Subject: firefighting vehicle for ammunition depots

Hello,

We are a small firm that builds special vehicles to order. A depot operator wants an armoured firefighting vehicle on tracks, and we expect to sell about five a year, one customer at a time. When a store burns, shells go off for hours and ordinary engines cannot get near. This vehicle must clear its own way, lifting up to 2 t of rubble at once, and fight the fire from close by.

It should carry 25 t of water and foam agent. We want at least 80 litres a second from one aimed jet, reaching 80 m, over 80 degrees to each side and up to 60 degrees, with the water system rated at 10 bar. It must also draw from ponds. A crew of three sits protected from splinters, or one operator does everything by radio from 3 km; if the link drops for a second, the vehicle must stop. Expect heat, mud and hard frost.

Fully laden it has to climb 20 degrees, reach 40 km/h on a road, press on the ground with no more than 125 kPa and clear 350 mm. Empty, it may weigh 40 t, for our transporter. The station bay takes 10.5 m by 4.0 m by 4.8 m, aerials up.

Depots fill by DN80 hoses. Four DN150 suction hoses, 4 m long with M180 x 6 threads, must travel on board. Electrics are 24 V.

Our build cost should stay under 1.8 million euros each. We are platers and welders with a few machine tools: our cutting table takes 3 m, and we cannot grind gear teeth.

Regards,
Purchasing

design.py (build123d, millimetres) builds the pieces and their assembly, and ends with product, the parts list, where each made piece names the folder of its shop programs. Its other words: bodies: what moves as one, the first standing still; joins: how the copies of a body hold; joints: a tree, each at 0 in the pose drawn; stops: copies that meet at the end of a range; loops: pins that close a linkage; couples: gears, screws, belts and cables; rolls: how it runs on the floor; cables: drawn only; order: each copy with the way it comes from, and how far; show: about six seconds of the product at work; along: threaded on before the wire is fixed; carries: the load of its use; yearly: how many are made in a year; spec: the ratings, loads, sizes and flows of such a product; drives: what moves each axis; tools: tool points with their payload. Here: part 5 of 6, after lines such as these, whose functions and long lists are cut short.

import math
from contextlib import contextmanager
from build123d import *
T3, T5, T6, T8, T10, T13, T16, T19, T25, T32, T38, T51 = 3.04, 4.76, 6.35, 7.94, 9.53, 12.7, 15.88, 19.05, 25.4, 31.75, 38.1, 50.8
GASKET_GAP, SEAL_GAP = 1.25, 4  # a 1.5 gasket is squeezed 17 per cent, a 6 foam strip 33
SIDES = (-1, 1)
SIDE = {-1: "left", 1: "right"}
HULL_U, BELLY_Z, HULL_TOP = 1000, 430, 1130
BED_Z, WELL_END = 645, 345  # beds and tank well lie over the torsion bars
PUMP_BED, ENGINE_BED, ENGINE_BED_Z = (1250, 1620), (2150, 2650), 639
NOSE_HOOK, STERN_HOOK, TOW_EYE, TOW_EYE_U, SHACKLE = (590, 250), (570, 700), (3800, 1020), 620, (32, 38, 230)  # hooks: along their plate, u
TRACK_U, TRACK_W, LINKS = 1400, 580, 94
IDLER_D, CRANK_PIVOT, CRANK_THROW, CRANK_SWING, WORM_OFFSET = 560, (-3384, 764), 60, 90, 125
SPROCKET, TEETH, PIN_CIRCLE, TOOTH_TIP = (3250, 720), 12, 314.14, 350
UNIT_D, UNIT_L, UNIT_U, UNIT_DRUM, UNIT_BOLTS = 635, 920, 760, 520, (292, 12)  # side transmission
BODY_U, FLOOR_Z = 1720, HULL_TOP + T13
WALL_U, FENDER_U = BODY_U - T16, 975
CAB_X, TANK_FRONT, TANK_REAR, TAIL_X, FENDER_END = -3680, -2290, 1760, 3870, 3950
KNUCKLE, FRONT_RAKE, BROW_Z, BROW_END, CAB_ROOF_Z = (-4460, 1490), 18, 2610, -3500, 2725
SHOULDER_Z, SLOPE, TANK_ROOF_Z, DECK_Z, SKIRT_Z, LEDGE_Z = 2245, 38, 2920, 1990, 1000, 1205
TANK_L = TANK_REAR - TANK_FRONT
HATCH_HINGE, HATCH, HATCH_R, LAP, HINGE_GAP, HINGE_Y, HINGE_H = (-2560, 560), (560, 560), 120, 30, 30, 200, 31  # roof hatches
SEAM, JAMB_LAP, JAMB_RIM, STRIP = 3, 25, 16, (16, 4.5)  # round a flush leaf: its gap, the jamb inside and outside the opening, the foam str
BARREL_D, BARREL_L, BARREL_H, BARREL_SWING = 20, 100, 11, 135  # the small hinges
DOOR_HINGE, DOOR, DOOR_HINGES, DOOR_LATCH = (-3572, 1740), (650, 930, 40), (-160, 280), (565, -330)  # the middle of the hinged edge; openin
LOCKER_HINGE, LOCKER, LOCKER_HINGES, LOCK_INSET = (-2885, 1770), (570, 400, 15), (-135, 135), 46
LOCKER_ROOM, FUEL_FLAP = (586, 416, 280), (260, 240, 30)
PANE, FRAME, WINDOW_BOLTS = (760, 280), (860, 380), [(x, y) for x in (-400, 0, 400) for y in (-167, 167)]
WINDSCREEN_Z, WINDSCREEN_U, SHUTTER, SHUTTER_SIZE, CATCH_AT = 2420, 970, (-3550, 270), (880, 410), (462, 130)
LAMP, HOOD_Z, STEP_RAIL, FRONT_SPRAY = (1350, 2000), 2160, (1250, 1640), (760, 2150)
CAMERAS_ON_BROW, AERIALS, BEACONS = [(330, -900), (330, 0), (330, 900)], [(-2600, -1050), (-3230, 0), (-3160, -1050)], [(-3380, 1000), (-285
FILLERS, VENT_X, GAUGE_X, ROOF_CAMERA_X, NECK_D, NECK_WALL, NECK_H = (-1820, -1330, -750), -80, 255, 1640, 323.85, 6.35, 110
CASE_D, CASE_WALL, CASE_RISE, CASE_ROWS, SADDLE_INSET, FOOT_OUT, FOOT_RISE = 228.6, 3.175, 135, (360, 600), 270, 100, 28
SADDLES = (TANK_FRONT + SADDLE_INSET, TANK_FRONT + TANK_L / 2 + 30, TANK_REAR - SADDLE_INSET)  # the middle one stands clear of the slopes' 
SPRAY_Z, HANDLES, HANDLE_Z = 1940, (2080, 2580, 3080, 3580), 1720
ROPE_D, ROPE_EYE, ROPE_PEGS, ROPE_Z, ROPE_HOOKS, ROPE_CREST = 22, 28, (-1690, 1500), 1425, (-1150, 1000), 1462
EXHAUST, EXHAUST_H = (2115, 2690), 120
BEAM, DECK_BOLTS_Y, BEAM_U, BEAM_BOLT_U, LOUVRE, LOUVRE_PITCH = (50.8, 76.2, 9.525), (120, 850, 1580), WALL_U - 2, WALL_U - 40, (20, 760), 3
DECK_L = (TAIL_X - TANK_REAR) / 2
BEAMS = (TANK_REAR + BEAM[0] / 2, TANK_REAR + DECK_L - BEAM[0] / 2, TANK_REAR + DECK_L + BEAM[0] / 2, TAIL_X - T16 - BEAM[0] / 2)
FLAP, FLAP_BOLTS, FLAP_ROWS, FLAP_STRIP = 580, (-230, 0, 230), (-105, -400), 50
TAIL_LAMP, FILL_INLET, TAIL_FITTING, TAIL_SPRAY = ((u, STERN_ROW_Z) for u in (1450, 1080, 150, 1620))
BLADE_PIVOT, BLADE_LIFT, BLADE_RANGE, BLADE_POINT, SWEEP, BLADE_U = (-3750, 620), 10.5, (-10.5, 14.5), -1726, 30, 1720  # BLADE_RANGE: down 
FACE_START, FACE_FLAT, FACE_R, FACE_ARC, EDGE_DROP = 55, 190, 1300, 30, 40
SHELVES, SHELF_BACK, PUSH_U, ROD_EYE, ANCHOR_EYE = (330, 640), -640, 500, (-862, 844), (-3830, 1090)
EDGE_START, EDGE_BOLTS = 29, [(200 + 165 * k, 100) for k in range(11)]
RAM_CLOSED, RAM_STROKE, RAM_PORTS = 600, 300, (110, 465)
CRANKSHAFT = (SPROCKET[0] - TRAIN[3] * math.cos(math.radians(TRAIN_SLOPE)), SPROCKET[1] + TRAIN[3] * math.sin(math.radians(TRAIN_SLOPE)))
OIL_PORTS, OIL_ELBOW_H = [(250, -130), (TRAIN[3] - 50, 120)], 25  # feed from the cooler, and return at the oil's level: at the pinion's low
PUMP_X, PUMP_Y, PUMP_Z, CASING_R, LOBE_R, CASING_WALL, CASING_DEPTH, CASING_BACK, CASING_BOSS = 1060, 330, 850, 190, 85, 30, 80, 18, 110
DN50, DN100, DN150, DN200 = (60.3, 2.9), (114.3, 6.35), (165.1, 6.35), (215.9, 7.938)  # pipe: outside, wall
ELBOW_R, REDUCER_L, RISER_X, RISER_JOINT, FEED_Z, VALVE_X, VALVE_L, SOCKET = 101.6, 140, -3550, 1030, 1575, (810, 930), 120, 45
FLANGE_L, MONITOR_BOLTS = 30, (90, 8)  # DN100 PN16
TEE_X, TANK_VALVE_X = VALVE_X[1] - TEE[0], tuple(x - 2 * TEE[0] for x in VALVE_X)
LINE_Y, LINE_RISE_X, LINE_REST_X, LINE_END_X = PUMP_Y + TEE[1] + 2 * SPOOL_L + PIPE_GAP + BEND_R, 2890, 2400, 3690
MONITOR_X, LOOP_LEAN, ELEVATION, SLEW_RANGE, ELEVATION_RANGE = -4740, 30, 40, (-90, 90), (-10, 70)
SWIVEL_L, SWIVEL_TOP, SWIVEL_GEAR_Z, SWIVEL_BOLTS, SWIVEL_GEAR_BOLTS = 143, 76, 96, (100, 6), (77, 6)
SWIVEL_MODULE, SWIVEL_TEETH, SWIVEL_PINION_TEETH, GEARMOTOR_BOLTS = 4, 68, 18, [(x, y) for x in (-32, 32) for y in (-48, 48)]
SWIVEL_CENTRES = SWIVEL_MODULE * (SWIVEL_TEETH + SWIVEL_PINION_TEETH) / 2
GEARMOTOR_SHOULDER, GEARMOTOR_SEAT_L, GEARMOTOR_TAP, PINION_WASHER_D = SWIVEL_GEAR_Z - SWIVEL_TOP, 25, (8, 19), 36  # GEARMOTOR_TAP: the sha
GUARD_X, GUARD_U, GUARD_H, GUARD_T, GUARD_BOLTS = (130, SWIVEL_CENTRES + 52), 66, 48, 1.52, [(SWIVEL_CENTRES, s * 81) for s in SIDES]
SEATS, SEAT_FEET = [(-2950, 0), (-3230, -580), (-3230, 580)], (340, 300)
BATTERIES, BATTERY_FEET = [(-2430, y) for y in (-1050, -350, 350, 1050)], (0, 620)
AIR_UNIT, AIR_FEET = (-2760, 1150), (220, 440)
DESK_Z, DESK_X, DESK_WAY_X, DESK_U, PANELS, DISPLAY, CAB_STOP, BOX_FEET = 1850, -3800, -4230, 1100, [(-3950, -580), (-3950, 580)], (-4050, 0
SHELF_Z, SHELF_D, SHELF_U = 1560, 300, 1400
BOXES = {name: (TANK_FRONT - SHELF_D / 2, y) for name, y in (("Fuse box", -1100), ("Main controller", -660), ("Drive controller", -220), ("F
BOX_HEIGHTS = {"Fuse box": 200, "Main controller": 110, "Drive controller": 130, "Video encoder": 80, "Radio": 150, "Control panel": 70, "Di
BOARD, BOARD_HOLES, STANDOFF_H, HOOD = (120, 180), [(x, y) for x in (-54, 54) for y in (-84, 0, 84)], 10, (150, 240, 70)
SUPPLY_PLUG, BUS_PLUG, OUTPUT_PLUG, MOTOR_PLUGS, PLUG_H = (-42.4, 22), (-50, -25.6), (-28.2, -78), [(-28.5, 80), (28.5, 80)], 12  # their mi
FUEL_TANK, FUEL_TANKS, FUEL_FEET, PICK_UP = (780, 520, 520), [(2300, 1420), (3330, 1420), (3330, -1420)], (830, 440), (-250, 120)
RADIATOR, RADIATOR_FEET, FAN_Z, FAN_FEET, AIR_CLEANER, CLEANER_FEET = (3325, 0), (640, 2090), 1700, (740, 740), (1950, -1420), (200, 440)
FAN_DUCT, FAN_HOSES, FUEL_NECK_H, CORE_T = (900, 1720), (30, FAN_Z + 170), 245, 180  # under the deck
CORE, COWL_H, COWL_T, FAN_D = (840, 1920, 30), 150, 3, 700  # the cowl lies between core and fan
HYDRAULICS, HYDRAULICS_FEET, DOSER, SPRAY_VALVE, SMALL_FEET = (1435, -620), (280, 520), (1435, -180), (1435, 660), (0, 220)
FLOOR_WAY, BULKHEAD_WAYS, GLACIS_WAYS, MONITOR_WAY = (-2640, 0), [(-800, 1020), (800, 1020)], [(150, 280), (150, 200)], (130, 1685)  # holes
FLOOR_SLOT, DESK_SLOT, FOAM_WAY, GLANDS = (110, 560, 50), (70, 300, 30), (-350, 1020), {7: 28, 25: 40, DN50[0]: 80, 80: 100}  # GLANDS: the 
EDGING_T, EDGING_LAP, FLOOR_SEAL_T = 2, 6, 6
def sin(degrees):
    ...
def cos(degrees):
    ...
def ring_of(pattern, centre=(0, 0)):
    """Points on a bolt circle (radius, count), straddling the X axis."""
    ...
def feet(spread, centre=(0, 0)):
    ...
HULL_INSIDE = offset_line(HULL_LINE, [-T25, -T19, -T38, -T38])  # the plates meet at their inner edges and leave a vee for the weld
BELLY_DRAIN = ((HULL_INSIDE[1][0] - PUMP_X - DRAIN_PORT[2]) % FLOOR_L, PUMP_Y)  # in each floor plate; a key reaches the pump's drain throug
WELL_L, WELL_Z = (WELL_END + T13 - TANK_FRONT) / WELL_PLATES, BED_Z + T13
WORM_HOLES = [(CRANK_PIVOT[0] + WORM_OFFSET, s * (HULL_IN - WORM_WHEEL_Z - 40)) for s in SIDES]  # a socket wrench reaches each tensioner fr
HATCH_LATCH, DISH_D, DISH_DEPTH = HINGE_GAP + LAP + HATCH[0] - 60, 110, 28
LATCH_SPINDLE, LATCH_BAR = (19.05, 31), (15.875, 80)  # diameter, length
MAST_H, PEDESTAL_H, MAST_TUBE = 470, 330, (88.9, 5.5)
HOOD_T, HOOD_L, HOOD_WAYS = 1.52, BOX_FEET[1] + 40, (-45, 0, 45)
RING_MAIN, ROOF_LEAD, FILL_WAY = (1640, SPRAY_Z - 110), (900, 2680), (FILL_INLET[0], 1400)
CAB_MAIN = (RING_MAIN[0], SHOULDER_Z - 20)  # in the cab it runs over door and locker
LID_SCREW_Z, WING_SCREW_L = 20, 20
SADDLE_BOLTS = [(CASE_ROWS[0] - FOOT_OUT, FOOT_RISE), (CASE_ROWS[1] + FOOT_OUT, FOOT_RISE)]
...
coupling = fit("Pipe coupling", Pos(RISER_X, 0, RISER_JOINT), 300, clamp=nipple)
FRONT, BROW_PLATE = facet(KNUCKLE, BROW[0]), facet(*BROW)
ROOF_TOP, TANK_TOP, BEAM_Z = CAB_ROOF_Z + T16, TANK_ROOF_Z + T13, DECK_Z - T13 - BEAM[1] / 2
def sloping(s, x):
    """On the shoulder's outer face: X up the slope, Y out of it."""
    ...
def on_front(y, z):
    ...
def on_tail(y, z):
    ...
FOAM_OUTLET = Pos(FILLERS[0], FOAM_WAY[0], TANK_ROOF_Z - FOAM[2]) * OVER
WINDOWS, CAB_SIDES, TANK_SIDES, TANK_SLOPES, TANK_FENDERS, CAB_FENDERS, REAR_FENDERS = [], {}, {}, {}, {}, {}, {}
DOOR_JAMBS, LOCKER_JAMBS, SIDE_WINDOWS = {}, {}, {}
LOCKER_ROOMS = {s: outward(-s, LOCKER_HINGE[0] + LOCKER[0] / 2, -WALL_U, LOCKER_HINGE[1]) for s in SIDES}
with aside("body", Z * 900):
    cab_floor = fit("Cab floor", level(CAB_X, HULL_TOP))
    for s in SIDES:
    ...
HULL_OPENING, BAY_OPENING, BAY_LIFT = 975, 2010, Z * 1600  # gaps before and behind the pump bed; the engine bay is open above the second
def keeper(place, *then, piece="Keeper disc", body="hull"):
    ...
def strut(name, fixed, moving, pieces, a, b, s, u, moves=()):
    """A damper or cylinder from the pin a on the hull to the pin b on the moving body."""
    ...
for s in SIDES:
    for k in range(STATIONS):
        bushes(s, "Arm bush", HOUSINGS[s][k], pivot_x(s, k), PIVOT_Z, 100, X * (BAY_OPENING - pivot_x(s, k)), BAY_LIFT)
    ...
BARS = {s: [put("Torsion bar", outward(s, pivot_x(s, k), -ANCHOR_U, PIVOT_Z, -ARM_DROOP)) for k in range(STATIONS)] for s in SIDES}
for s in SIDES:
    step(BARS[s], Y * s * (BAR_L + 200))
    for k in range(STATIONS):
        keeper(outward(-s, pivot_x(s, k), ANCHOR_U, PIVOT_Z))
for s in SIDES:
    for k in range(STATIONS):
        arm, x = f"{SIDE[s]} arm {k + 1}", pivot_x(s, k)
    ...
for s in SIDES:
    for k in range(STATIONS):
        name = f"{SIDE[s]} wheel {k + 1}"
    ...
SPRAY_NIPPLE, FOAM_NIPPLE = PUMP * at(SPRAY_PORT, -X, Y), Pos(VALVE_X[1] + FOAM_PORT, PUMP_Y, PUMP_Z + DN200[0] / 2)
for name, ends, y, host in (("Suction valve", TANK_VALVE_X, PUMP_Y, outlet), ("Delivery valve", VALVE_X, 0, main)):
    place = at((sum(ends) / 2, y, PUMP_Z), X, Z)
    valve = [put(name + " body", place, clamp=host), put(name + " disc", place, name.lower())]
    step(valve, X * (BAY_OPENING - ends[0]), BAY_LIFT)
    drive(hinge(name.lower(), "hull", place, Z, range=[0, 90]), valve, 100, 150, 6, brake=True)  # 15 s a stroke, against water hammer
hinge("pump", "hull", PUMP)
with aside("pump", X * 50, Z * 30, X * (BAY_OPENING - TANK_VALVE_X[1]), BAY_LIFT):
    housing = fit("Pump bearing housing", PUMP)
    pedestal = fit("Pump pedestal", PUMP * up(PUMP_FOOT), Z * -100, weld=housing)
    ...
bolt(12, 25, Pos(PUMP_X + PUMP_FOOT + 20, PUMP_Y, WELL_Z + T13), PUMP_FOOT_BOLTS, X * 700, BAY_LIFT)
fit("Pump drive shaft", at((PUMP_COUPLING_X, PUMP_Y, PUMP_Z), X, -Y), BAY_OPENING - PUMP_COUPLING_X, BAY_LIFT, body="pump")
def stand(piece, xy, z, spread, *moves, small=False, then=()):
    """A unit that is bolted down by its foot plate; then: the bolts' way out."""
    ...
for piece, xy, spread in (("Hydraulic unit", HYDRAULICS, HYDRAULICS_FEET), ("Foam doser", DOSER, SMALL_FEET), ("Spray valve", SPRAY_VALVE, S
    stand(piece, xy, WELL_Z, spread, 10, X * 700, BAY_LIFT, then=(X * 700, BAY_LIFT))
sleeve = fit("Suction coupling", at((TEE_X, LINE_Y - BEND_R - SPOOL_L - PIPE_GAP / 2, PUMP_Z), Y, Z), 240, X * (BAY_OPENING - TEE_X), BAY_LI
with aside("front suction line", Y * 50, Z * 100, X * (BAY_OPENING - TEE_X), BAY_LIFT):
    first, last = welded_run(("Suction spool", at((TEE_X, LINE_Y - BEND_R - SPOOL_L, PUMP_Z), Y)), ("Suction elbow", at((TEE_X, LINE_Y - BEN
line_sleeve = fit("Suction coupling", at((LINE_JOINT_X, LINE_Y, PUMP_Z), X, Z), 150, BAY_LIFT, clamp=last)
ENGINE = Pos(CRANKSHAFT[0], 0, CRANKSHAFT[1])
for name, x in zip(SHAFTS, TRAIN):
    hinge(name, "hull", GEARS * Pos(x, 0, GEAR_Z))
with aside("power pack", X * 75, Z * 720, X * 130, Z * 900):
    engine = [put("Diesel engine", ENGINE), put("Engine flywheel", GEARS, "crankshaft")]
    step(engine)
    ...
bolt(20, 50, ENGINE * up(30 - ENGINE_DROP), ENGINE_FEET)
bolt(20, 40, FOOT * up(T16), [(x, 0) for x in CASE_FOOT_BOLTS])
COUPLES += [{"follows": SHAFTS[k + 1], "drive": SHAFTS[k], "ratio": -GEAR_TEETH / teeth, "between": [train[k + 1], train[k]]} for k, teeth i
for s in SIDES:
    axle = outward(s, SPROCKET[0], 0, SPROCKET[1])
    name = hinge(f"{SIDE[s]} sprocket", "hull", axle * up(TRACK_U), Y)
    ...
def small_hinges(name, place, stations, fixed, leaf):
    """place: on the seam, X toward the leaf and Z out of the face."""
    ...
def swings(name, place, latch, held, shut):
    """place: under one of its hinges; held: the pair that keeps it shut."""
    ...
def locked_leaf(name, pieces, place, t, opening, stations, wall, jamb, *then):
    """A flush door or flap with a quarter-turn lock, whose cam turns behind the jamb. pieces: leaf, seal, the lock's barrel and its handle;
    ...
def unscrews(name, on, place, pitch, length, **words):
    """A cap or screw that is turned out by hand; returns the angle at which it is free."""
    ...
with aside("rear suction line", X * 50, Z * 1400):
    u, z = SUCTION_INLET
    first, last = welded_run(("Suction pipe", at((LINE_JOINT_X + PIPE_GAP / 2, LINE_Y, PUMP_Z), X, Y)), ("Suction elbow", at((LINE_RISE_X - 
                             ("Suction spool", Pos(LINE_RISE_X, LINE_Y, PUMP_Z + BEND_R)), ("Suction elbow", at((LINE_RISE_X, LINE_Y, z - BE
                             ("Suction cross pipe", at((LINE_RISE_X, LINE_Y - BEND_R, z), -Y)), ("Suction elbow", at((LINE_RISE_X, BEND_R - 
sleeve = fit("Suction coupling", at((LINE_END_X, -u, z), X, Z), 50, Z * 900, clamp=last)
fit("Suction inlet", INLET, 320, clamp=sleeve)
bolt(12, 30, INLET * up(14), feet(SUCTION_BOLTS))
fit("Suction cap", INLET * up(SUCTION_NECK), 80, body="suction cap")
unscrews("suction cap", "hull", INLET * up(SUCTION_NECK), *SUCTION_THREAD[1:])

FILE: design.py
for k, xy in enumerate(FUEL_TANKS, 1):
    base = at((*xy, FLOOR_Z))
    with aside(f"fuel tank at {xy[0]} {xy[1]}", Z * 900):
        floor = fit("Fuel tank base", base)
        shell = fit("Fuel tank shell", base * up(T13), 100, weld=floor)
        for e in SIDES:
            fit("Fuel tank end", base * at((0, e * FUEL_TANK[1] / 2, T13), Y * -e, X * e), -60, weld=[floor, shell])
        fit("Fuel neck", base * up(T13 + FUEL_TANK[2] + T3), 40, weld=shell)
        fit("Fuel pick up", base * Pos(*PICK_UP, T13 + FUEL_TANK[2] + T3), 540, weld=shell)
    bolt(12, 25, base * up(T13), feet(FUEL_FEET))
    fit("Fuel cap", mouth := base * up(T13 + FUEL_TANK[2] + T3 + FUEL_NECK_H), 40, body=f"fuel cap {k}")
    unscrews(f"fuel cap {k}", "hull", mouth, *FUEL_THREAD[1:], after={f"fuel flap {k} lock": 90, f"fuel flap {k}": BARREL_SWING})
stand("Air cleaner", AIR_CLEANER, FLOOR_Z, CLEANER_FEET, Z * 1, X * 20, Z * 900)
stand("Radiator", RADIATOR, FLOOR_Z, RADIATOR_FEET, 900)
FAN = Pos(*RADIATOR, FAN_Z)
fan = [put("Fan shroud", FAN), put("Fan rotor", FAN, hinge("fan", "hull", FAN))]
step(fan, Z * 400)
DUCT = Pos(*RADIATOR, FAN_DUCT_Z)
with aside("fan duct", Z * 400):
    duct = fit("Fan duct", DUCT)
    ends = [fit("Fan duct end", DUCT * at((0, e * FAN_DUCT[1] / 2, 0), Y * -e, X * e), -60, weld=duct) for e in SIDES]
    step([put("Duct grommet", DUCT * at((-FAN_DUCT[0] / 2, y, z), -X, Y), press=duct) for y, z, _ in FAN_DUCT_WAYS], X * -20)
    fit("Fan duct seal", DUCT * up(FAN_DUCT_H), 30, glue=[duct, *ends])
bolt(12, 35, DUCT * up(T3), feet(FAN_FEET))
drive("fan", fan, 110, 150, 15600)  # 30 kW at 2600 rpm
for k, x in enumerate(BEAMS):
    fit("Deck beam", at((x, -BEAM_U, BEAM_Z), Y, -X), *[X * 200] * (k == 0), Z * 200)
    bolt(8, 25, Pos(x, 0, BEAM_Z - BEAM[1] / 2 - T13) * OVER, [(0, s * BEAM_BOLT_U) for s in SIDES], X * 120 * (-1) ** k, Z * 200)
fit("Inlet deck cover", level(TANK_REAR, DECK_Z - T13, -1, T13), Y * -400, Z * 100)
for k, (x, y) in enumerate(FUEL_TANKS, 1):
    bay, s = int((x - TANK_REAR) / DECK_L), 1 if y > 0 else -1
    with aside(f"deck cover {k}", Z * 25, Y * s * 400, Z * 100):
        deck = fit(("Filler deck cover", "Outlet deck cover")[bay], level(TANK_REAR + bay * DECK_L, DECK_Z - T13, s, T13))
        jamb = fit("Fuel flap jamb", Pos(x, y, DECK_Z - T13 - T10), -40, weld=deck)
        locked_leaf(f"fuel flap {k}", ("Fuel flap", "Fuel flap seal", "Flap lock", "Flap knob"), Pos(x - FUEL_FLAP[0] / 2, y, DECK_Z), T10, FUEL_FLAP, [0], deck, jamb)
bolt(8, 25, up(DECK_Z), [(x, s * u) for x in BEAMS for u in DECK_BOLTS_Y for s in SIDES])

# ---- cab; its equipment goes in by the left door

DOORWAY = DOOR_HINGE[0] + DOOR[0] / 2


def by_door(xy, lift=0):
    return [X * (DOORWAY - xy[0]), *[Z * lift] * (lift > 0), Y * (-BODY_U - 400 - xy[1])]


for name, xy in BOXES.items():
    if name != "Fire controller":
        stand(name, xy, SHELF_Z + T10, BOX_FEET, Z * 5, *by_door(xy), small=True, then=by_door(xy))
        continue
    CONTROLLER = Pos(*xy, SHELF_Z + T10)
    with aside("fire controller", Z * 5, *by_door(xy)):
        fit("Controller base", CONTROLLER)
        step([put("Standoff", CONTROLLER * Pos(x, y, T6)) for x, y in BOARD_HOLES], Z * 20)
        fit("Fire control board", CONTROLLER * up(T6 + STANDOFF_H), 30)
        step([put("Board screw", CONTROLLER * Pos(x, y, T6 + STANDOFF_H + 1.6)) for x, y in BOARD_HOLES], Z * 20)
    with aside("controller cover", Z * 80, *by_door(xy)):
        cover = fit("Controller cover", CONTROLLER * up(T6))
        for e in SIDES:
            end = fit("Controller end", place := CONTROLLER * at((0, e * HOOD_L / 2, T6), Y * -e, X * e), -30, weld=cover)
            step([put("Controller grommet", place * Pos(x, HOOD[2] / 2, 0) * OVER, press=end) for x in HOOD_WAYS], Y * e * 20)
    bolt(8, 16, CONTROLLER * up(T6 + HOOD_T), feet(BOX_FEET), Z * 80, *by_door(xy))
fit("Desk edging", Pos(DESK_WAY_X, 0, DESK_Z + T10), 30, *by_door((DESK_WAY_X, 0)), press=desk)
for piece, xy in (("Display", DISPLAY), *[("Control panel", p) for p in PANELS]):
    stand(piece, xy, DESK_Z + T10, BOX_FEET, Z * 5, *by_door(xy), small=True, then=by_door(xy))
floor_edging = fit("Floor edging", Pos(*FLOOR_WAY, FLOOR_Z), 30, *by_door(FLOOR_WAY, 200), press=cab_floor)
fit("Floor seal", Pos(*FLOOR_WAY, FLOOR_Z + EDGING_T), 30, *by_door(FLOOR_WAY, 200), glue=floor_edging)
for xy in WORM_HOLES:
    fit("Floor plug", Pos(*xy, FLOOR_Z), 230, *by_door(xy), press=cab_floor)
fit("Stop button", Pos(*CAB_STOP, DESK_Z + T10), 20, *by_door(CAB_STOP))
for xy in BATTERIES:
    stand("Battery", xy, FLOOR_Z, BATTERY_FEET, Z * 2, *by_door(xy, 200), then=by_door(xy, 200))
stand("Cab air unit", AIR_UNIT, FLOOR_Z, AIR_FEET, Z * 2, *by_door(AIR_UNIT, 200), then=by_door(AIR_UNIT, 200))
for xy in sorted(SEATS, key=lambda p: -p[1]):
    stand("Crew seat", xy, FLOOR_Z, SEAT_FEET, Z * 170, *by_door(xy), then=[Y * -450, *by_door((xy[0], xy[1] - 450), 200)])

for place, host in WINDOWS:
    fit("Armoured pane", place, 60, glue=host)
    fit("Window bezel", place * up(T25), 60)
    fit("Windscreen cover", place * up(T25 + T6), 60)
    bolt(12, 40, place * up(T25 + T6 + T13), WINDOW_BOLTS)


def shutter(s):
    """It folds down about its lower edge, and lies open on its hinges' stops."""
    name, catch, (place, slope, frame) = f"{SIDE[s]} shutter", f"{SIDE[s]} shutter catch", SIDE_WINDOWS[s]
    seam, post = place * at((0, s * SHUTTER_SIZE[1] / 2, (T25 + CATCH_H - T13) / 2), Y * s, Z), place * Pos(CATCH_AT[0], -s * CATCH_AT[1], 0)
    fit("Armoured pane", place, 60, glue=slope)
    with aside(name, way(place, z=100)):
        leaf = fit("Window shutter", place * up(CATCH_H - T13), body=name)
        small_hinges(name, seam, (-SHUTTER_SIZE[0] / 3, SHUTTER_SIZE[0] / 3), frame, leaf)
        seal = fit("Shutter seal", place * up(CATCH_H - T13 - STRIP[1]), -30, body=name, glue=leaf)
    step(pair := [put("Catch post", post, weld=slope), put("Catch button", post, catch)], way(place, z=80))
    hinge(catch, "hull", post * up(CATCH_H), holds_by=[pair[1], leaf])
    swings(name, seam * Pos(0, SHUTTER_SIZE[0] / 3, 0), catch, [leaf, pair[1]], [seal, frame])


def locker(s):
    """Its box is carried in through the doorway and welded to the jamb."""
    room = LOCKER_ROOMS[s]
    locked_leaf(f"{SIDE[s]} locker", ("Locker panel", "Locker seal", "Locker lock", "Locker handle"), outward(s, LOCKER_HINGE[0], BODY_U, LOCKER_HINGE[1]), T13, LOCKER, LOCKER_HINGES, CAB_SIDES[s], LOCKER_JAMBS[s],
                Y * s * -50, X * (DOORWAY - LOCKER_HINGE[0] - LOCKER[0]), Y * s * 500)
    with aside(f"{SIDE[s]} locker box", Y * s * (T6 - T19 - 1), X * (DOORWAY - room.position.X), Y * s * 500):
        shell = fit("Locker shell", room * up(T6), weld=LOCKER_JAMBS[s])
        for e in SIDES:
            fit("Locker end", room * at((0, e * LOCKER_ROOM[1] / 2, T6), Y * -e, X * e), -60, weld=[LOCKER_JAMBS[s], shell])


def door(s):
    """It lies flush in the cab's side; the tongue behind the jamb is turned from inside, or by the bar in its dish."""
    name, latch, place, jamb = f"{SIDE[s]} door", f"{SIDE[s]} door latch", outward(s, DOOR_HINGE[0], BODY_U, DOOR_HINGE[1]), DOOR_JAMBS[s]
    seam, spindle = place * Pos(SEAM / 2, 0, 0), place * Pos(DOOR_LATCH[0], -s * DOOR_LATCH[1], 0)
    with aside(name, Y * s * 200):
        leaf = fit("Cab door", handed(place * up(-T13), -s, T13), body=name)
        fit("Latch dish", spindle, 60, body=name, weld=leaf)
        small_hinges(name, seam, [-s * z for z in DOOR_HINGES], CAB_SIDES[s], leaf)
        seal = fit("Door seal", place * Pos(DOOR[0] / 2, 0, -T13 - STRIP[1]), -40, body=name, glue=leaf)
    with aside(latch, Y * s * 100):
        stem = fit("Latch spindle", spindle * up(-LATCH_BAR[0] - LATCH_SPINDLE[1]), body=latch)
        fit("Latch collar", spindle * up(0.2 - DISH_DEPTH), -40, body=latch, weld=stem)
        fit("Latch bar", spindle * at((-LATCH_BAR[1] / 2, 0, -LATCH_BAR[0] / 2), X, Y), Y * s * 40, body=latch, weld=stem)
    tongue = fit("Latch tongue", spindle * up(-T16 - T19 - T10), -400, Z * 900, *by_hatch(s, spot(spindle, z=-440)), body=latch, weld=stem)
    swings(name, seam * Pos(0, -s * DOOR_HINGES[0], 0), latch, [tongue, jamb], [seal, jamb])
    hinge(latch, name, spindle, holds_by=[tongue, jamb])


def by_hatch(s, point):
    return Vector(HATCH_HINGE[0] - HINGE_GAP - LAP - HATCH[0] / 2 - point.X, s * HATCH_HINGE[1] - point.Y, 0), Z * 700


def roof_hatch(s):
    """It laps its opening, on two weld-on hinges, with its seal and latch."""
    name, latch, place = f"{SIDE[s]} hatch", f"{SIDE[s]} hatch latch", at((HATCH_HINGE[0], s * HATCH_HINGE[1], ROOF_TOP), Z, -X)
    spindle = place * Pos(HATCH_LATCH, 0, 0)
    with aside(name, way(place, x=-40), way(place, z=200)):
        leaf = fit("Roof hatch", place * up(SEAL_GAP), body=name)
        seal = fit("Hatch seal", place * up(SEAL_GAP - 6), -30, body=name, glue=leaf)
        for y in (-HINGE_Y, HINGE_Y):
            step(pair := [put("Hinge block", place * Pos(0, y, 0), weld=roof), put("Hinge strap", place * Pos(0, y, 0), name, weld=leaf)], way(place, z=60))
        with aside(latch, way(place, z=100)):
            handle = fit("Latch handle", spindle * Rot(0, 0, 180) * up(SEAL_GAP + T16) * Rot(90, 0, 0), body=latch)
            fit("Latch collar", spindle * up(SEAL_GAP + T16 + 0.2), -80, body=latch, weld=handle)
        tongue = fit("Latch tongue", spindle * up(-T16 - T10), -40, body=latch, weld=handle)
    hinge(name, "hull", place * up(HINGE_H), way(place, y=-1), range=[0, HATCH_SWING], after={latch: 90}, holds_by=[tongue, roof])
    hinge(latch, name, spindle, holds_by=[tongue, roof])
    STOPS.extend([{"joint": name, "at": 0, "between": [seal, roof]}, {"joint": name, "at": HATCH_SWING, "between": pair}])


for s in SIDES:
    shutter(s)
    locker(s)
    door(s)
    roof_hatch(s)

# ---- fittings on the outside

CAMERAS = [BROW_PLATE * Pos(x, y, T16) for x, y in CAMERAS_ON_BROW] + [Pos(ROOF_CAMERA_X, 0, TANK_TOP), on_tail(*TAIL_FITTING)]
SPRAYS = {s: [on_front(s * FRONT_SPRAY[0], FRONT_SPRAY[1]), *[outward(s, x, BODY_U, SPRAY_Z) for x in SADDLES], on_tail(s * TAIL_SPRAY[0], TAIL_SPRAY[1])] for s in SIDES}
FITTINGS = {"Camera": CAMERAS, "Spray nozzle": SPRAYS[-1] + SPRAYS[1], "Tail lamp": [on_tail(s * TAIL_LAMP[0], TAIL_LAMP[1]) for s in SIDES], "Beacon": [Pos(x, s * u, ROOF_TOP) for s in SIDES for x, u in BEACONS],
            "Whip aerial": [Pos(*AERIALS[0], ROOF_TOP + MAST_H + T16)], "Video aerial": [Pos(*AERIALS[1], ROOF_TOP + PEDESTAL_H + T16)], "Long whip aerial": [Pos(*AERIALS[2], ROOF_TOP)],
            "Level sensor": [Pos(GAUGE_X, 0, TANK_TOP)], "Stop button": [on_tail(-TAIL_FITTING[0], TAIL_FITTING[1])]}
for piece, places in FITTINGS.items():
    for place in places:
        fit(piece, place, 40)
step([put("Drain plug", place * Pos(*BELLY_DRAIN, T19)) for place in PLACES["Hull floor"]], Z * -30)


def lid_screw(place, d):
    return place * at((d / 2, 0, -LID_SCREW_Z), X, Y)


def hand_lid(name, piece, place, d, neck=None):
    """A lid whose spigot is kept in its neck by one wing screw; an upright one is lifted out by hand."""
    fit(piece, place, 80, body=name)
    screw = fit("Wing screw", lid_screw(place, d), WING_SCREW_L + 1, body=name + " screw")
    lid = {"name": name, "type": "turn-slide", "on": "hull", "moves": name, "at": xyz(place.position), "axis": xyz(way(place, z=1), 7), "range": [0, 60], "comes_out": True, "holds_by": [screw, neck] if neck else "hand"}
    JOINTS.append(lid)
    lid["after"] = {name + " screw": unscrews(name + " screw", name, lid_screw(place, d), 1.25, WING_SCREW_L)}


for k, x in enumerate(FILLERS, 1):
    hand_lid(f"filler lid {k}", "Filler lid", at((x, 0, TANK_TOP + NECK_H), Z, Y), NECK_D)

for s in SIDES:
    fit("Cab grommet", on_front(s * MONITOR_WAY[0], MONITOR_WAY[1]), 30, press=front_plates[0])
    step([put("Hose grommet", facet(*HULL_INSIDE[3:5]) * Pos(x, s * u, T38), press=glacis) for x, u in GLACIS_WAYS], way(facet(*HULL_INSIDE[3:5]), z=50))
    fit("Headlamp", on_front(s * LAMP[0], LAMP[1]), 20, X * -600)
    fit("Fill coupling", inlet := on_tail(s * FILL_INLET[0], FILL_INLET[1]), 60)
    bolt(12, 25, inlet * up(9), ring_of(INLET_BOLTS))
    flap = cross(1, FENDER_END, 10, HULL_TOP, s * TRACK_U)
    fit("Mud flap", flap, 60)
    fit("Flap weight", flap * Pos(0, FLAP_ROWS[1], -T13), -20, Z * -200)
    for z in FLAP_ROWS:
        fit("Flap strip", flap * Pos(0, z, 10), 60)
        bolt(12, 30, flap * up(10 + T5), [(y, z) for y in FLAP_BOLTS])
    eye = Pos(TOW_EYE[0], s * TOW_EYE_U, TOW_EYE[1]) * Rot(0, 0, 90 + 90 * s)
    name = hinge(f"{SIDE[s]} shackle", "hull", eye, Y, slack=True)
    fit("Shackle bow", eye, X * 250, body=name)
    fit("Shackle pin", eye, Y * s * 120, X * 250, body=name)
    fit("Tow rope", at((0, s * (BODY_U + ROPE_EYE / 2), 0), -Y), Z * 31, Y * s * 100)
    for x in ROPE_PEGS:
        keeper(outward(s, x, BODY_U + ROPE_EYE, ROPE_Z))
    middles = [sloping(s, TANK_FRONT + TANK_L / 2) * Pos(v, CASE_RISE, 0) * Rot(0, 0, 45) * (OVER if s > 0 else Pos()) for v in CASE_ROWS]
    with aside(f"{SIDE[s]} hose cases", way(sloping(s, 0), y=300)):
        step(cases := [put("Hose case", middle * up(-TANK_L / 2)) for middle in middles])
        step([put("Case saddle", sloping(s, x) * up(T16 / 2), weld=cases) for x in SADDLES], way(sloping(s, 0), y=-100))
        step([put("Hose case end", middle * OVER * up(TANK_L / 2), weld=tube) for middle, tube in zip(middles, cases)], X * -50)
    for x in SADDLES:
        for e, point in zip(SIDES, SADDLE_BOLTS):
            bolt(12, 25, sloping(s, x) * up(T16 / 2 + T8), [point], way(sloping(s, x), e * 300, 200))
    for k, (middle, tube) in enumerate(zip(middles, cases), 1):
        hand_lid(f"{SIDE[s]} case lid {k}", "Hose case lid", middle * up(TANK_L / 2), CASE_D, tube)

# ---- monitor


@contextmanager
def swivel(name, on, place, span, housing):
    """One axis of the monitor: the water passes from the housing into the spigot. Gives the bare spigot, for its pipes are welded on before gear, bearings and seal come near."""
    motor, pinion = place * Pos(SWIVEL_CENTRES, 0, SWIVEL_TOP), name + " pinion"
    fit("Swivel seal", place * up(22), 80, body=on, press=housing)
    with aside(name + " spigot", way(place, z=100)):
        spigot = fit("Swivel spigot", place, body=name)
        yield spigot
        wheel_copy = fit("Swivel gear", place * up(SWIVEL_GEAR_Z), -120, body=name)
        bolt(8, 35, place * up(SWIVEL_GEAR_Z) * OVER, ring_of(SWIVEL_GEAR_BOLTS), body=name)
        fit("Swivel cap", place * up(SWIVEL_TOP), -100, body=on)
        for z in (SWIVEL_TOP - 16, SWIVEL_TOP - 32):
            bearing("RB12016", place * up(z), -80, on, name)
        fit("Circlip 120", place * up(SWIVEL_SPIGOT["grooves"][0][1]), -40, body=name, snap=spigot)
    bolt_singly(8, 20, place * up(SWIVEL_TOP - 10) * OVER, ring_of(SWIVEL_BOLTS), body=on)
    phase = Rot(0, 0, 180 / SWIVEL_PINION_TEETH)
    gearmotor = [put("Monitor gearmotor", motor, on), put("Gearmotor shaft", motor * phase, pinion)]
    step(gearmotor, way(place, z=-80))
    bolt(8, 25, motor * up(T13), GEARMOTOR_BOLTS, body=on)
    small = fit("Swivel pinion", motor * up(GEARMOTOR_SHOULDER) * phase, 60, body=pinion)  # it slides on by hand, greased; the key takes the torque
    fit("Pinion washer", motor * up(GEARMOTOR_SHOULDER + T25), 30, body=pinion)
    bolt(GEARMOTOR_TAP[0], 20, motor * up(GEARMOTOR_SHOULDER + T25 + T6), body=pinion)  # 15 N m, with thread locker
    fit("Pinion guard", place * Pos(sum(GUARD_X) / 2, 0, SWIVEL_TOP + T13) * Rot(0, 0, 90), 60, body=on)
    bolt(8, 12, place * up(SWIVEL_TOP + T13 + GUARD_T), GUARD_BOLTS, body=on)
    hinge(name, on, place, range=list(span))
    hinge(pinion, on, motor)
    COUPLES.append({"follows": pinion, "drive": name, "ratio": -SWIVEL_TEETH / SWIVEL_PINION_TEETH, "between": [small, wheel_copy]})
    drive(name, gearmotor, 400, 800, 7, brake=True)  # 150 W at 1800 rpm through a self-locking worm that passes a third, 1500 to 1 in all


SLEW = at(spot(MONITOR_FACE, z=GASKET_GAP + FLANGE_L), Z, -Y)
LOOP_Z = SLEW.position.Z + SWIVEL_L + ELBOW_R
LEAN = Vector(-cos(LOOP_LEAN), 0, sin(LOOP_LEAN))
SWING = Vector(MONITOR_X, 0, LOOP_Z) + LEAN * 2 * ELBOW_R  # where the elevation axis crosses the centre plane
TRUNNION = at(SWING + Y * (ELBOW_R + SWIVEL_L), -Y, (cos(20), 0, sin(20)))
JET = Vector(-cos(ELEVATION), 0, sin(ELEVATION))
MUZZLE = at(SWING + JET * ELBOW_R, JET, Y)
fit("Flange gasket", MONITOR_FACE * up(GASKET_GAP / 2 - 0.75), 30)
with aside("monitor", Z * 30, X * -500):
    housing = fit("Swivel housing", SLEW)
    fit("Monitor flange", MONITOR_FACE * up(GASKET_GAP), -60, weld=housing)
    with swivel("slew", "hull", SLEW, SLEW_RANGE, housing) as spigot:
        last = fit("Pipe elbow", at((MONITOR_X, 0, LOOP_Z - ELBOW_R), Z, Y), 60, body="slew", weld=spigot)
        last = fit("Monitor spool", at((MONITOR_X, ELBOW_R, LOOP_Z), Y), 60, body="slew", weld=last)
        last = fit("Pipe elbow", at((MONITOR_X, ELBOW_R + SWIVEL_L, LOOP_Z), Y, LEAN), 60, body="slew", weld=last)
        last = fit("Pipe elbow", at(SWING - LEAN * ELBOW_R + Y * (2 * ELBOW_R + SWIVEL_L), LEAN, -Y), 60, body="slew", weld=last)
        housing = fit("Swivel housing", TRUNNION, 60, body="slew", weld=last)
    with swivel("elevation", "slew", TRUNNION, [ELEVATION - e for e in ELEVATION_RANGE[::-1]], housing) as spigot:
        last = fit("Pipe elbow", at(SWING + Y * ELBOW_R, -Y, JET), 60, body="elevation", weld=spigot)
        nozzle = fit("Nozzle", MUZZLE, 60, body="elevation", weld=last)
bolt_singly(16, 40, MONITOR_FACE * up(-20) * OVER, ring_of(MONITOR_BOLTS))

# ---- blade

BLADE = Pos(BLADE_PIVOT[0], 0, BLADE_PIVOT[1]) * Rot(0, BLADE_LIFT, 0) * up(-BLADE_PIVOT[1])
hinge("blade", "hull", BLADE * up(BLADE_PIVOT[1]), Y, range=list(BLADE_RANGE))
ROD_PIN = tuple(spot(BLADE, ROD_EYE[0], 0, ROD_EYE[1]))[::2]


def clevis_pin(piece, profile, d, s, eye, body, grip=PIN_GRIP):
    place = outward(s, eye[0], PUSH_U - grip / 2, eye[1])
    fit(piece, place, -max(grip + 16, 130), body=body)
    fit(f"Circlip {d}", place * up(profile["grooves"][0][1] + 0.05), 12, Vector(50, 0, -50) if body == "blade" else X * -150, body=body)


for s in SIDES:
    rams = strut(f"{SIDE[s]} ram", "hull", "blade", ("Ram barrel", "Ram rod"), ANCHOR_EYE, ROD_PIN, s, PUSH_U, [X * -200])
    clevis_pin("Ram pin", RAM_PIN, 40, s, ANCHOR_EYE, "hull")
with aside("blade", X * -600):
    prow = fit("Blade prow", BLADE * side(-1, -T25 / 2, T25), body="blade")
    shelves = []
    for s in SIDES:
        sweep_place = BLADE * Pos(BLADE_POINT, 0, 0) * Rot(0, 0, -s * SWEEP)
        board = fit(f"{SIDE[s].title()} blade wing", sweep_place, Y * s * 100, body="blade", weld=prow)
        end_plate = fit("Blade end plate", BLADE * side(s, BLADE_U, T16), Y * s * 100, body="blade", weld=board)
        shelves = [fit(piece, BLADE * level(0, z, s, T13), way(BLADE, x=1200), body="blade", weld=[board, end_plate] + shelves[k:k + 1]) for k, (piece, z) in enumerate(zip(("Lower blade shelf", "Upper blade shelf"), SHELVES))]
        arm = fit("Push arm", BLADE * side(s, PUSH_U - T51 / 2, T51, 0, BLADE_PIVOT[1]), way(BLADE, x=400), body="blade", weld=shelves)
        fit("Blade bush", BLADE * outward(s, 0, PUSH_U - T51 / 2, BLADE_PIVOT[1]), 80, body="blade", press=arm)
        step([put("Rod lug", BLADE * side(s, u, T25, *ROD_EYE, 90), "blade", weld=shelves[1]) for u in BLADE_LUGS], way(BLADE, z=200))
        edge = sweep_place * at((T19 / sin(FACE_START), 0, 0), (-sin(FACE_START), 0, cos(FACE_START)), -Y)
        cutter = fit(f"{SIDE[s].title()} cutting edge", edge, 100, body="blade")
        bolt(16, 35, edge * up(-T16) * OVER, [(-s * x, -EDGE_DROP - v) for x, v in EDGE_BOLTS], body="blade")
for s in SIDES:
    clevis_pin("Blade pivot pin", PIVOT_PIN, 60, s, BLADE_PIVOT, "hull", PIVOT_GRIP)
    clevis_pin("Ram pin", RAM_PIN, 40, s, ROD_PIN, "blade")
drive("blade", rams, 48000, 79000, 4, brake=True)  # both 100/56 cylinders on a lever of 0.46 m: rated by the 4.5 kW unit, peak at 16 MPa; one is named


# ======================================================================== harness and hoses

CABLES, _ = [], None
UNDER_Z, DROP_X, AISLE_Z, CEILING_Z = BED_Z - 25, FLOOR_WAY[0], FLOOR_Z + 22, CAB_ROOF_Z - 75


def cable(d, *corners, finish="black rubber", last=()):
    """Straight runs with round bends; a _ keeps the coordinate of the corner before. last: the bodies that carry its last corners."""
    points = [Vector(corners[0])]
    for corner in corners[1:]:
        point = Vector(*[old if new is None else new for old, new in zip(points[-1], corner)])
        points += [point] * ((point - points[-1]).length > 1)
    bodies = ["hull"] * (len(points) - len(last)) + list(last)
    runs = [b - a for a, b in zip(points, points[1:])]
    through = [(bodies[0], points[0], runs[0])]
    for k, (u, v) in enumerate(zip(runs, runs[1:]), 1):
        r = min(4 * d, u.length * (0.9 if k == 1 else 0.48), v.length * (0.9 if k == len(runs) - 1 else 0.48))
        through += [(bodies[k], points[k] - u.normalized() * r, u), (bodies[k], points[k] + v.normalized() * r, v)]
    through.append((bodies[-1], points[-1], runs[-1]))
    CABLES.append({"d": d, "finish": finish, "through": [[body, xyz(p, 1), xyz(u.normalized(), 3)] for body, p, u in through]})


def socket(box, k, dy=0, dz=0):
    """The mouth of one of a control box's three plugs."""
    return BOXES[box][0] - 125, BOXES[box][1] + 90 * k + dy, SHELF_Z + T10 + BOX_HEIGHTS[box] / 2 + dz


def gland(plug, d, end, k, dx=0, dz=0):
    """From a plug on the fire control board out through an end of its cover."""
    inside, mouth = (spot(CONTROLLER, HOOD_WAYS[k + 1] + dx, end * (HOOD_L / 2 + out), T6 + HOOD[2] / 2 + dz) for out in (-25, 48))
    return tuple(spot(CONTROLLER, *plug, T6 + STANDOFF_H + 1.6 + PLUG_H + d / 2 - 1)), tuple(inside), tuple(mouth)


def into(place, t=T16, lead=70):
    """The last run to a fitting's stud, from inside."""
    return tuple(spot(place, z=-t - lead)), tuple(spot(place, z=-t))


def below(lane, x=DROP_X):
    """Down through the cab floor and aft between the torsion bars and the tank well."""
    return (x, _, _), (_, _, SHELF_Z - 60 - abs(lane) / 4), (_, lane, _), (_, _, UNDER_Z)


def forward(lane, height):
    """Along the cab floor, between the seats, and up under the desk."""
    return (DROP_X - 45, _, _), (_, _, SHELF_Z - 200), (_, lane, _), (_, _, AISLE_Z), (CAB_X + 20, _, _), (_, _, height)


# supply
TERMINAL_Z = FLOOR_Z + 250
for pole, finish in ((1, "red rubber"), (-1, "black rubber")):
    terminals = [(x - 60, y + 220 * pole, TERMINAL_Z) for x, y in BATTERIES]
    for a, b in zip(terminals, terminals[1:]):
        cable(20, a, (a[0] + 30 * pole, a[1] + 30, TERMINAL_Z + 70), (_, b[1] - 30, _), b, finish=finish)
    cable(20, terminals[0], (terminals[0][0] - 60, _, TERMINAL_Z + 70), (DROP_X - 20 * pole - 20, _, _), (_, socket("Fuse box", -1)[1], SHELF_Z - 20), (_, _, socket("Fuse box", -1, 0, -10 * pole)[2]), socket("Fuse box", -1, 0, -10 * pole), finish=finish)
STARTER = ENGINE.position + Vector(300, -380, -90)
cable(24, socket("Fuse box", 0, -6), *below(-250, DROP_X - 20), (STARTER.X, _, _), (_, _, STARTER.Z), STARTER)
cable(20, socket("Fuse box", 0, 8), *below(-220, DROP_X + 15), (HULL_OPENING + 200, _, _), (_, _, WELL_Z + 350), (_, HYDRAULICS[1] - 100, _), (HYDRAULICS[0] - 80, _, _))
RETURNS = [((x - 60, y - 220, TERMINAL_Z), (_, _, TERMINAL_Z + 110), (DROP_X + 40, _, _), (_, 45 * k - 215, _), (_, _, UNDER_Z + 260 - 60 * k), (_, 40 * k - 380, _), (_, _, UNDER_Z)) for k, (x, y) in enumerate(BATTERIES[1:3])]
cable(24, *RETURNS[0], (STARTER.X - 250, _, _), (STARTER.X + 50, -280, _), (_, _, STARTER.Z), STARTER + X * 50)
cable(20, *RETURNS[1], (HULL_OPENING + 160, _, _), (_, _, WELL_Z + 350), (_, HYDRAULICS[1] - 150, _), (HYDRAULICS[0] - 80, _, _))
cable(10, socket("Fuse box", 0, 0, 14), *below(-100, DROP_X + 35), (HULL_OPENING + 200, _, _), (_, _, WELL_Z + 220), (_, DOSER[1], _), (DOSER[0] - 60, _, _))
cable(10, socket("Fuse box", 1, 0, 8), (DROP_X + 25, _, _), (_, _, SHELF_Z + 260), (_, AIR_UNIT[1] - 300, _), (AIR_UNIT[0], _, _), (_, _, FLOOR_Z + 470), (_, AIR_UNIT[1] - 190, _))
for a, b in (("Fuse box", "Main controller"), ("Main controller", "Drive controller"), ("Video encoder", "Radio")):
    cable(12, socket(a, 1), (DROP_X + 20, _, _), (_, *socket(b, -1)[1:]), socket(b, -1))
cable(12, *gland(SUPPLY_PLUG, 12, -1, -1), (DROP_X + 20, _, _), (_, *socket("Drive controller", 1)[1:]), socket("Drive controller", 1))
cable(7, *gland(BUS_PLUG, 7, 1, -1), (DROP_X + 20, _, _), (_, *socket("Video encoder", -1)[1:]), socket("Video encoder", -1))
cable(12, socket("Main controller", 1, 0, 11), (DROP_X - 12, _, _), (_, _, SHELF_Z + 230), (_, socket("Radio", 1, -6)[1], _), (_, _, socket("Radio", 1)[2]), socket("Radio", 1, -6))

# engine and transmissions
cable(14, socket("Drive controller", 0, -8), *below(-190), (ENGINE_BED[0] - 60, _, _), (_, _, CRANKSHAFT[1]), (CRANKSHAFT[0] - 220, _, _))
for s, lane in zip(SIDES, (-165, -145)):
    cable(12, socket("Drive controller", 0, 8, 7 * s), *below(lane, DROP_X + 12 * s), (SPROCKET[0] - 170 + 20 * s, _, _), (_, _, SPROCKET[1] + 380), (_, s * (UNIT_U + 110), _), (SPROCKET[0], _, _), (_, _, SPROCKET[1] + UNIT_DRUM / 2))

# valves, take-off, doser and blade hydraulics
for k, (lane, *run) in enumerate((
        (120, (VALVE_X[1] + 75, _, _), (_, _, PUMP_Z + 190), (_, 0, _), (sum(VALVE_X) / 2 + 80, _, _)),
        (140, (TANK_VALVE_X[1] + 75, _, _), (_, _, PUMP_Z + 215), (_, PUMP_Y, _), (sum(TANK_VALVE_X) / 2 + 80, _, _)),
        (160, (PTO_FACE - 60, _, _), (_, _, PUMP_Z + 200), (_, PUMP_Y, _), (PTO_FACE + 160, _, _), (_, _, PUMP_Z + 140)),
        (180, (PUMP_BED[1] + 40, _, _), (_, _, WELL_Z + 100), (_, DOSER[1], _), (DOSER[0] + 80, _, _)),
        (200, (PUMP_BED[1] + 70, _, _), (_, _, WELL_Z + 350), (_, HYDRAULICS[1] + 135, _), (HYDRAULICS[0] + 80, _, _)),
        (220, (PUMP_BED[1] + 40, _, _), (_, _, WELL_Z + 110), (_, SPRAY_VALVE[1], _), (SPRAY_VALVE[0] + 35, _, _)))):
    *start, mouth = gland((OUTPUT_PLUG[0] + 7 * (k - 2.5), OUTPUT_PLUG[1]), 7, -1, k // 3, 5 * cos(120 * k), 5 * sin(120 * k))
    cable(7, *start, mouth, (_, _, mouth[2] + 40 + 9 * k), *below(lane, DROP_X - 25 + 10 * k), *run)

# monitor: the elevation lead hangs in a loop that lets it slew
MOTOR_ENDS = [(spot(p, SWIVEL_CENTRES + 20, 290, SWIVEL_TOP - 40), spot(p, SWIVEL_CENTRES + 20, 230, SWIVEL_TOP - 40)) for p in (SLEW, TRUNNION)]
for s, k in zip(SIDES, (0, 1)):
    wall = on_front(s * MONITOR_WAY[0], MONITOR_WAY[1])
    lead = (*gland(MOTOR_PLUGS[k], 10, 1, k), (_, _, SHELF_Z + 110 + 20 * k), *forward(300 + 25 * k, MONITOR_WAY[1] - 25), (_, s * MONITOR_WAY[0], _), spot(wall, z=-90), spot(wall, z=45))
    cable(5, gland((BUS_PLUG[0], BUS_PLUG[1] + 7 * s), 5, 1, k)[0], (_, _, lead[1][2] + 15), lead[1])
    if s < 0:
        cable(10, *lead, *MOTOR_ENDS[0])
    else:
        slack = [(MONITOR_X + 190, 200, FEED_Z + 170), (MONITOR_X + 100, 430, FEED_Z + 110), (MONITOR_X - 160, 480, LOOP_Z - 150), (SWING.X - 60, 440, SWING.Z + 230)]
        cable(10, *lead, *slack, *MOTOR_ENDS[1], last=["slew"] * 4)

# desk, lamps, stop buttons and sensors
for k, (piece, (x, y)) in enumerate((("Control panel", PANELS[0]), ("Display", DISPLAY), ("Control panel", PANELS[1]))):
    cable(8, socket("Main controller", 0, 9 * k - 9, 6), *forward(-300 - 12 * k, DESK_Z - 70 - 10 * k), (_, 100 * k - 100, _), (DESK_WAY_X, _, _), (_, _, DESK_Z + T10 + BOX_HEIGHTS[piece] / 2), (_, y, _), (x - 125, _, _))
cable(7, socket("Fuse box", 1, 8, -6), *forward(-345, DESK_Z - 130), (_, CAB_STOP[1], _), *into(Pos(*CAB_STOP, DESK_Z + T10), lead=114))
TAIL_RUN = ((LINE_RISE_X + 130, _, _), (_, _, FLOOR_Z + 8), (TAIL_X - T16 - 70, _, _))
cable(7, socket("Fuse box", 1, -8, -6), *below(-120, DROP_X - 35), *TAIL_RUN, *into(FITTINGS["Stop button"][0]))
cable(7, socket("Video encoder", 0), *below(240), *TAIL_RUN, *into(CAMERAS[4]))
for s in SIDES:
    cable(7, socket("Main controller", 0, 8 * s, -6), *forward(-370 + 6 * s, DESK_Z - 110), (_, s * LAMP[0], _), *into(on_front(s * LAMP[0], LAMP[1])))
    cable(7, socket("Main controller", 1, 9 * s, -9), *below(262 * s, DROP_X + 8), *TAIL_RUN, (_, s * TAIL_LAMP[0], _), *into(FITTINGS["Tail lamp"][s > 0]))
    for k, (x, u) in enumerate(BEACONS):
        cable(6, socket("Main controller", -1, 9 * s, 9 - 18 * k), (DROP_X + 40 + 8 * k, _, _), (_, _, CEILING_Z - 10 * k), (_, s * u, _), (x, _, _), (_, _, CAB_ROOF_Z))
for s, box, x in ((-1, "Main controller", GAUGE_X), (1, "Video encoder", ROOF_CAMERA_X)):
    cable(7, socket(box, 0, 0, 12), (DROP_X + 30, _, _), (_, _, ROOF_LEAD[1]), (_, s * ROOF_LEAD[0], _), (x, _, _), (_, 0, _), (_, _, TANK_ROOF_Z - (T16 - T13)))
for k, place in enumerate(CAMERAS[:3]):
    cable(7, socket("Video encoder", 0, 9 * k - 9, -9), (DROP_X + 10 * k, _, _), (_, _, BROW_Z - 60), (_, 100 + 12 * k, _), (BROW_END - 100 - 12 * k, _, _), (_, place.position.Y, _), *into(place))
for k, (x, y) in enumerate(AERIALS):
    cable(8, socket("Radio", k // 2, 9 - 18 * (k % 2)), (DROP_X + 60 - 10 * k, _, _), (_, _, CEILING_Z - 30 - 10 * k), (_, y, _), (x, _, _), (_, _, (ROOF_TOP + MAST_H, ROOF_TOP + PEDESTAL_H, CAB_ROOF_Z)[k]))

# self-protection sprays, foam, filling
FEED_X = PUMP_X + 165
cable(25, spot(SPRAY_NIPPLE, z=12), (_, SPRAY_VALVE[1] + 55, _), (SPRAY_VALVE[0] + 270, _, _), (_, SPRAY_VALVE[1], WELL_Z + 55), (SPRAY_VALVE[0] + 90, _, _))
for s in SIDES:
    u, z = s * RING_MAIN[0], RING_MAIN[1]
    way_y, way_z = BULKHEAD_WAYS[s > 0]
    cable(25, (SPRAY_VALVE[0] - 90, SPRAY_VALVE[1], WELL_Z + 55), (FEED_X, _, _), (_, _, way_z + 28 * (s < 0)), (_, way_y, _), (WELL_END + 150, _, way_z), (WELL_END - 150, _, _), (_, _, z), (_, u, _))
    cable(25, *into(SPRAYS[s][0])[::-1], (_, u, CAB_MAIN[1]), (TANK_FRONT + 130, _, _), (_, _, z), (TAIL_X - T16 - 90, _, _), *into(SPRAYS[s][-1], lead=90))
    for place in SPRAYS[s][1:4]:
        cable(12, (place.position.X, u, z), (_, _, SPRAY_Z), spot(place, z=-T16))
    cable(80, (TAIL_X, s * FILL_INLET[0], FILL_INLET[1]), (TAIL_X - 400, _, _), (TAIL_X - 1000, _, FILL_WAY[1]), (TANK_REAR - 100, _, _))
cable(DN50[0], spot(FOAM_OUTLET), (_, _, FOAM_WAY[1]), (WELL_END + 250, _, _), (_, DOSER[1], WELL_Z + 60), (DOSER[0] - 80, _, _), finish="stainless steel")
cable(DN50[0], (DOSER[0], DOSER[1], WELL_Z + 300), (_, _, HULL_TOP - 35), (FOAM_NIPPLE.position.X, _, _), (_, PUMP_Y, _), spot(FOAM_NIPPLE, z=40), finish="stainless steel")

# blade hoses
for s in SIDES:
    ram = PLACES["Ram barrel"][s > 0]
    for k, ((x, u), port) in enumerate(zip(GLACIS_WAYS, RAM_PORTS)):
        wall = facet(*HULL_INSIDE[3:5]) * Pos(x, s * u, 0)
        cable(18, (HYDRAULICS[0] - 80, HYDRAULICS[1] + 120 + 30 * k + 30 * s, WELL_Z + 310), (HULL_OPENING + 120, _, _), (_, _, UNDER_Z), (CRANK_PIVOT[0] + 200 + 25 * k, _, _), (_, _, UNDER_Z + 90), (_, s * u, _),
              spot(wall, z=-100), spot(wall, z=T38 + 80), spot(ram, port + 40, 0, 170), spot(ram, port, 0, 68), last=[f"{SIDE[s]} ram"] * 2)

# air, exhaust, coolant, fan oil, gear oil and fuel
COOLER_Z = FAN_Z - COWL_H - CORE_T
for x in DUCT_PORTS:
    cable(90, (EXHAUST[0] + x, -930, FLOOR_Z + EXHAUST_H / 2), (_, DUCT_L - WALL_U - 30, _), finish="stainless steel")
cable(100, (AIR_CLEANER[0], AIR_CLEANER[1] + 135, FLOOR_Z + 540), (_, 850, _), (CRANKSHAFT[0], _, CRANKSHAFT[1] + 440), (_, 470, _))
for s in SIDES:
    cable(50, (CRANKSHAFT[0] + 360, s * 250, CRANKSHAFT[1] + 450), (RADIATOR[0] - CORE[0] / 2, _, _))
    cable(22, (CRANKSHAFT[0], s * FAN_HOSES[0], CRANKSHAFT[1] + 540), (_, _, FAN_HOSES[1]), (RADIATOR[0] - 68, _, _))
    for e in SIDES:
        port = outward(s, SPROCKET[0], UNIT_U + 65, SPROCKET[1], 90 + 15 * e)
        cable(25, spot(port, UNIT_DRUM / 2), spot(port, UNIT_DRUM), (_, _, COOLER_Z))
OIL_FEED, OIL_RETURN = PLACES["Oil nipple"] + PLACES["Oil elbow"]
cable(25, spot(OIL_FEED, z=12), spot(OIL_FEED, z=140), (_, _, COOLER_Z - 85), (RADIATOR[0] - 330, _, _), (_, _, COOLER_Z))
cable(25, spot(OIL_RETURN, -15, z=OIL_ELBOW_H), spot(OIL_RETURN, -300, z=OIL_ELBOW_H), (_, UNIT_U + 130, _), (SPROCKET[0] - UNIT_DRUM / 2, _, _))
for k, (x, y) in enumerate(FUEL_TANKS):
    s = 1 if y > 0 else -1
    cable(22, (x + PICK_UP[0], y + PICK_UP[1], FLOOR_Z + T13 + FUEL_TANK[2] + 18), (_, _, FAN_Z + 90 + 26 * k), (CRANKSHAFT[0], _, _), (_, s * (200 - 50 * k), _), (_, _, CRANKSHAFT[1] + 540))


# ======================================================================== materials, finishes and bought parts

ARMOUR, STEEL, ALLOY, STAINLESS = "wear steel 450 HB", "structural steel S355", "alloy steel 42CrMo4", "stainless steel 304"
RED, WHITE, BLACK, GREY, DARK, BRIGHT = "#c8161d paint", "white paint", "black paint", "grey paint", "blackened steel", "stainless steel"
MADE = {
    (ARMOUR, RED): "Left front hull side, Left middle hull side, Left rear hull side, Right front hull side, Right middle hull side, Right rear hull side, Hull floor, Lower nose, Glacis, Stern plate, "
                   "Cab floor, Cab fender, Cab side, Chin plate, Front centre plate, Front outer plate, Cab slope, Brow plate, Cab roof, Window shutter, Windscreen cover, Cab door, Roof hatch, Locker panel, "
                   "Tank end side, Tank middle side, Tank slope, Tank front roof, Tank middle roof, Tank rear roof, Tank wall centre, Tank rear wing, Left bay side, Right bay side, Tail plate, Inlet tail plate, "
                   "Tank front wing, Nose cover, Tow hook, Inlet deck cover, Filler deck cover, Outlet deck cover, Fuel flap, Sprocket ring, Blade prow, Blade end plate",
    (ARMOUR, "dark grey paint"): "Left cutting edge, Right cutting edge",
    (STEEL, RED): "Well floor, Front bulkhead, Rear bulkhead, Pump bed, Engine bed, Transmission seat, Gear case rest, Bump stop, Arm housing, Crank housing, Keeper disc, Crank keeper, Hub cap, Return roller, "
                  "Sprocket drum, Sprocket web, Sprocket flange, Window frame, Window bezel, Latch handle, Latch collar, Latch tongue, Lamp hood, Hood gusset, Front step, Roof rail, Rail post, Aerial mast, Mast cap, "
                  "Console desk, Desk bracket, Equipment shelf, Shelf bracket, Tank fender, Pump room roof, Cross baffle, Long baffle, Filler neck, Tank skirt, Front skirt, Rear skirt, Front mudguard, "
                  "Cab steps, Skirt boss, Grab handle, Rope peg, Left rear fender, Right rear fender, Stern shelf, Deck beam, Beam seat, Flap bracket, Flap strip, "
                  "Flap weight, Tow eye, Ledge gusset, Rope hook, Aerial pedestal, Side window frame, Door jamb, Latch dish, Latch spindle, Latch bar, Locker jamb, Locker shell, Locker end, Lock cam, Fuel flap jamb, Suction pipe rest, "
                  "Left blade wing, Right blade wing, Lower blade shelf, Upper blade shelf, Push arm, Pivot lug, Anchor lug, Rod lug, Monitor platform, Platform gusset, Pipe saddle",
    (STEEL, WHITE): "Ladder stile, Ladder rung, Ladder standoff, Case foot, Stern ledge",
    (STEEL, BLACK): "Exhaust duct, Exhaust duct end, Fan duct, Fan duct end",
    (STEEL, GREY): "Fuel tank shell, Fuel tank end, Fuel tank base, Gear case back, Gear case cover, Gear case band, Gear case foot, Idler axle, Axle spacer, Axle cap, Pump bearing cap",
    (ALLOY, RED): "Road arm, Idler crank, Pivot tube, Crank shaft, Wheel spindle, Idler spindle, Torsion anchor, Damper pin, Arm pin, Roller spindle, Wheel hub",
    ("spring steel", BLACK): "Torsion bar",
    (ALLOY, DARK): "Blade pivot pin, Ram pin, Engine gear, Idler gear, Output pinion, Pinion shaft",
    ("cast steel", RED): "Idler wheel disc",
    ("aluminium A356", RED): "Road wheel disc",
    ("aluminium 6061-T6", RED): "Filler lid",
    ("aluminium 6061-T6", WHITE): "Hose case, Hose case end, Hose case lid, Case saddle",
    ("aluminium 6061-T6", "aluminium"): "Controller base",
    ("aluminium 5052-H32", "aluminium"): "Controller cover, Controller end",
    ("phosphor bronze", "bronze"): "Arm bush, Crank bush, Blade bush, Pump casing, Impeller",
    (STAINLESS, BRIGHT): "Foam trough, Foam trough end, Pump cover, Pump bearing housing, Pump pedestal, Pump foot, Pump shaft, Impeller washer, Pinion washer, Suction stub, Delivery stub, Tank outlet, Main pipe, Riser nipple, Riser pipe, "
                         "Suction spool, Suction pipe, Suction cross pipe, Suction tail pipe",
    ("stainless steel 420", BRIGHT): "Swivel gear, Swivel pinion",
    (STAINLESS, RED): "Feed pipe, Riser flange, Monitor flange, Swivel housing, Swivel spigot, Swivel cap, Pinion guard, Monitor spool, Nozzle",
    ("rubber NR", "black rubber"): "Road wheel tyre, Roller tyre, Mud flap",
    ("rubber EPDM", "black rubber"): "Pump gasket, Flange gasket, Floor seal",
    ("rubber NBR", "black rubber"): "Gear case gasket",
    ("foam", "black rubber"): "Door seal, Hatch seal, Shutter seal, Locker seal, Fuel flap seal, Fan duct seal",
    ("FR4", "green plastic"): "Fire control board",
}


def thread(d, pitch, start, end, male=False):
    return {"male": male, "d": d, "pitch": pitch, "from": xyz(start), "to": xyz(end)}


def bought(name, grams, material="steel", finish=DARK, **words):
    return {"bought": name, "grams": grams, "material": material, "finish": finish, **words}


def fitting(name, grams, finish, material="aluminium"):
    """Its hollow stud fills the wall's thickness, on a sealing washer."""
    return bought(name, grams, material, finish, threads=[thread(20, 2.5, (0, 0, 0), (0, 0, -T16), True)])


def parts(name, finish=GREY, **grams):
    """The parts of one bought unit."""
    return {part.replace("_", " "): bought(name, weight, finish=finish) for part, weight in grams.items()}


BOLTS = sorted({tuple(int(v) for v in piece[6:].split("x")) for piece in PLACES if piece.startswith("Bolt M")})
BOUGHT = {
    # Bolts are class 10.9, set with thread locker; caps, covers and panels without a gasket are bedded in sealant. Neither is drawn
    **{f"Bolt M{d}x{length}": {"bought": f"ISO4017 M{d}x{length}"} for d, length in BOLTS},
    **parts("ball bearing 6210-2RS, 50 x 90 x 20", "steel", Bearing_6210_outer_ring=220, Bearing_6210_inner_ring=240),
    **parts("ball bearing 6310-2RS, 50 x 110 x 27", "steel", Bearing_6310_outer_ring=520, Bearing_6310_inner_ring=560),
    **parts("cylindrical roller bearing NJ310 E, 50 x 110 x 27", "steel", Bearing_NJ310_outer_ring=480, Bearing_NJ310_inner_ring=690),
    **parts("crossed roller bearing RB12016UU, 120 x 150 x 16", "steel", Bearing_RB12016_outer_ring=330, Bearing_RB12016_inner_ring=390),
    **parts("taper roller bearing 30218, 90 x 160 x 32.5", "steel", Wheel_bearing_cup=825, Wheel_bearing_cone=1675),
    **parts("flange bearing unit, 70 bore, four bolts", Flange_bearing_housing=3900, Flange_bearing_insert=1400),
    **parts("telescopic hydraulic damper 70 x 200, eyes 40", RED, Damper_body=9500, Damper_rod=4000),
    **parts("quarter-turn worm gearbox, 6500 N m turning and 20000 holding, self-locking, with end stops", Tensioner_case=41000, Tensioner_wheel=11000),
    **parts("side transmission, seven-speed planetary gearbox with 5.454 final drive, spring brake and servo-worked clutches", RED, Side_transmission=806000, Transmission_output=70000, Transmission_input=6000),
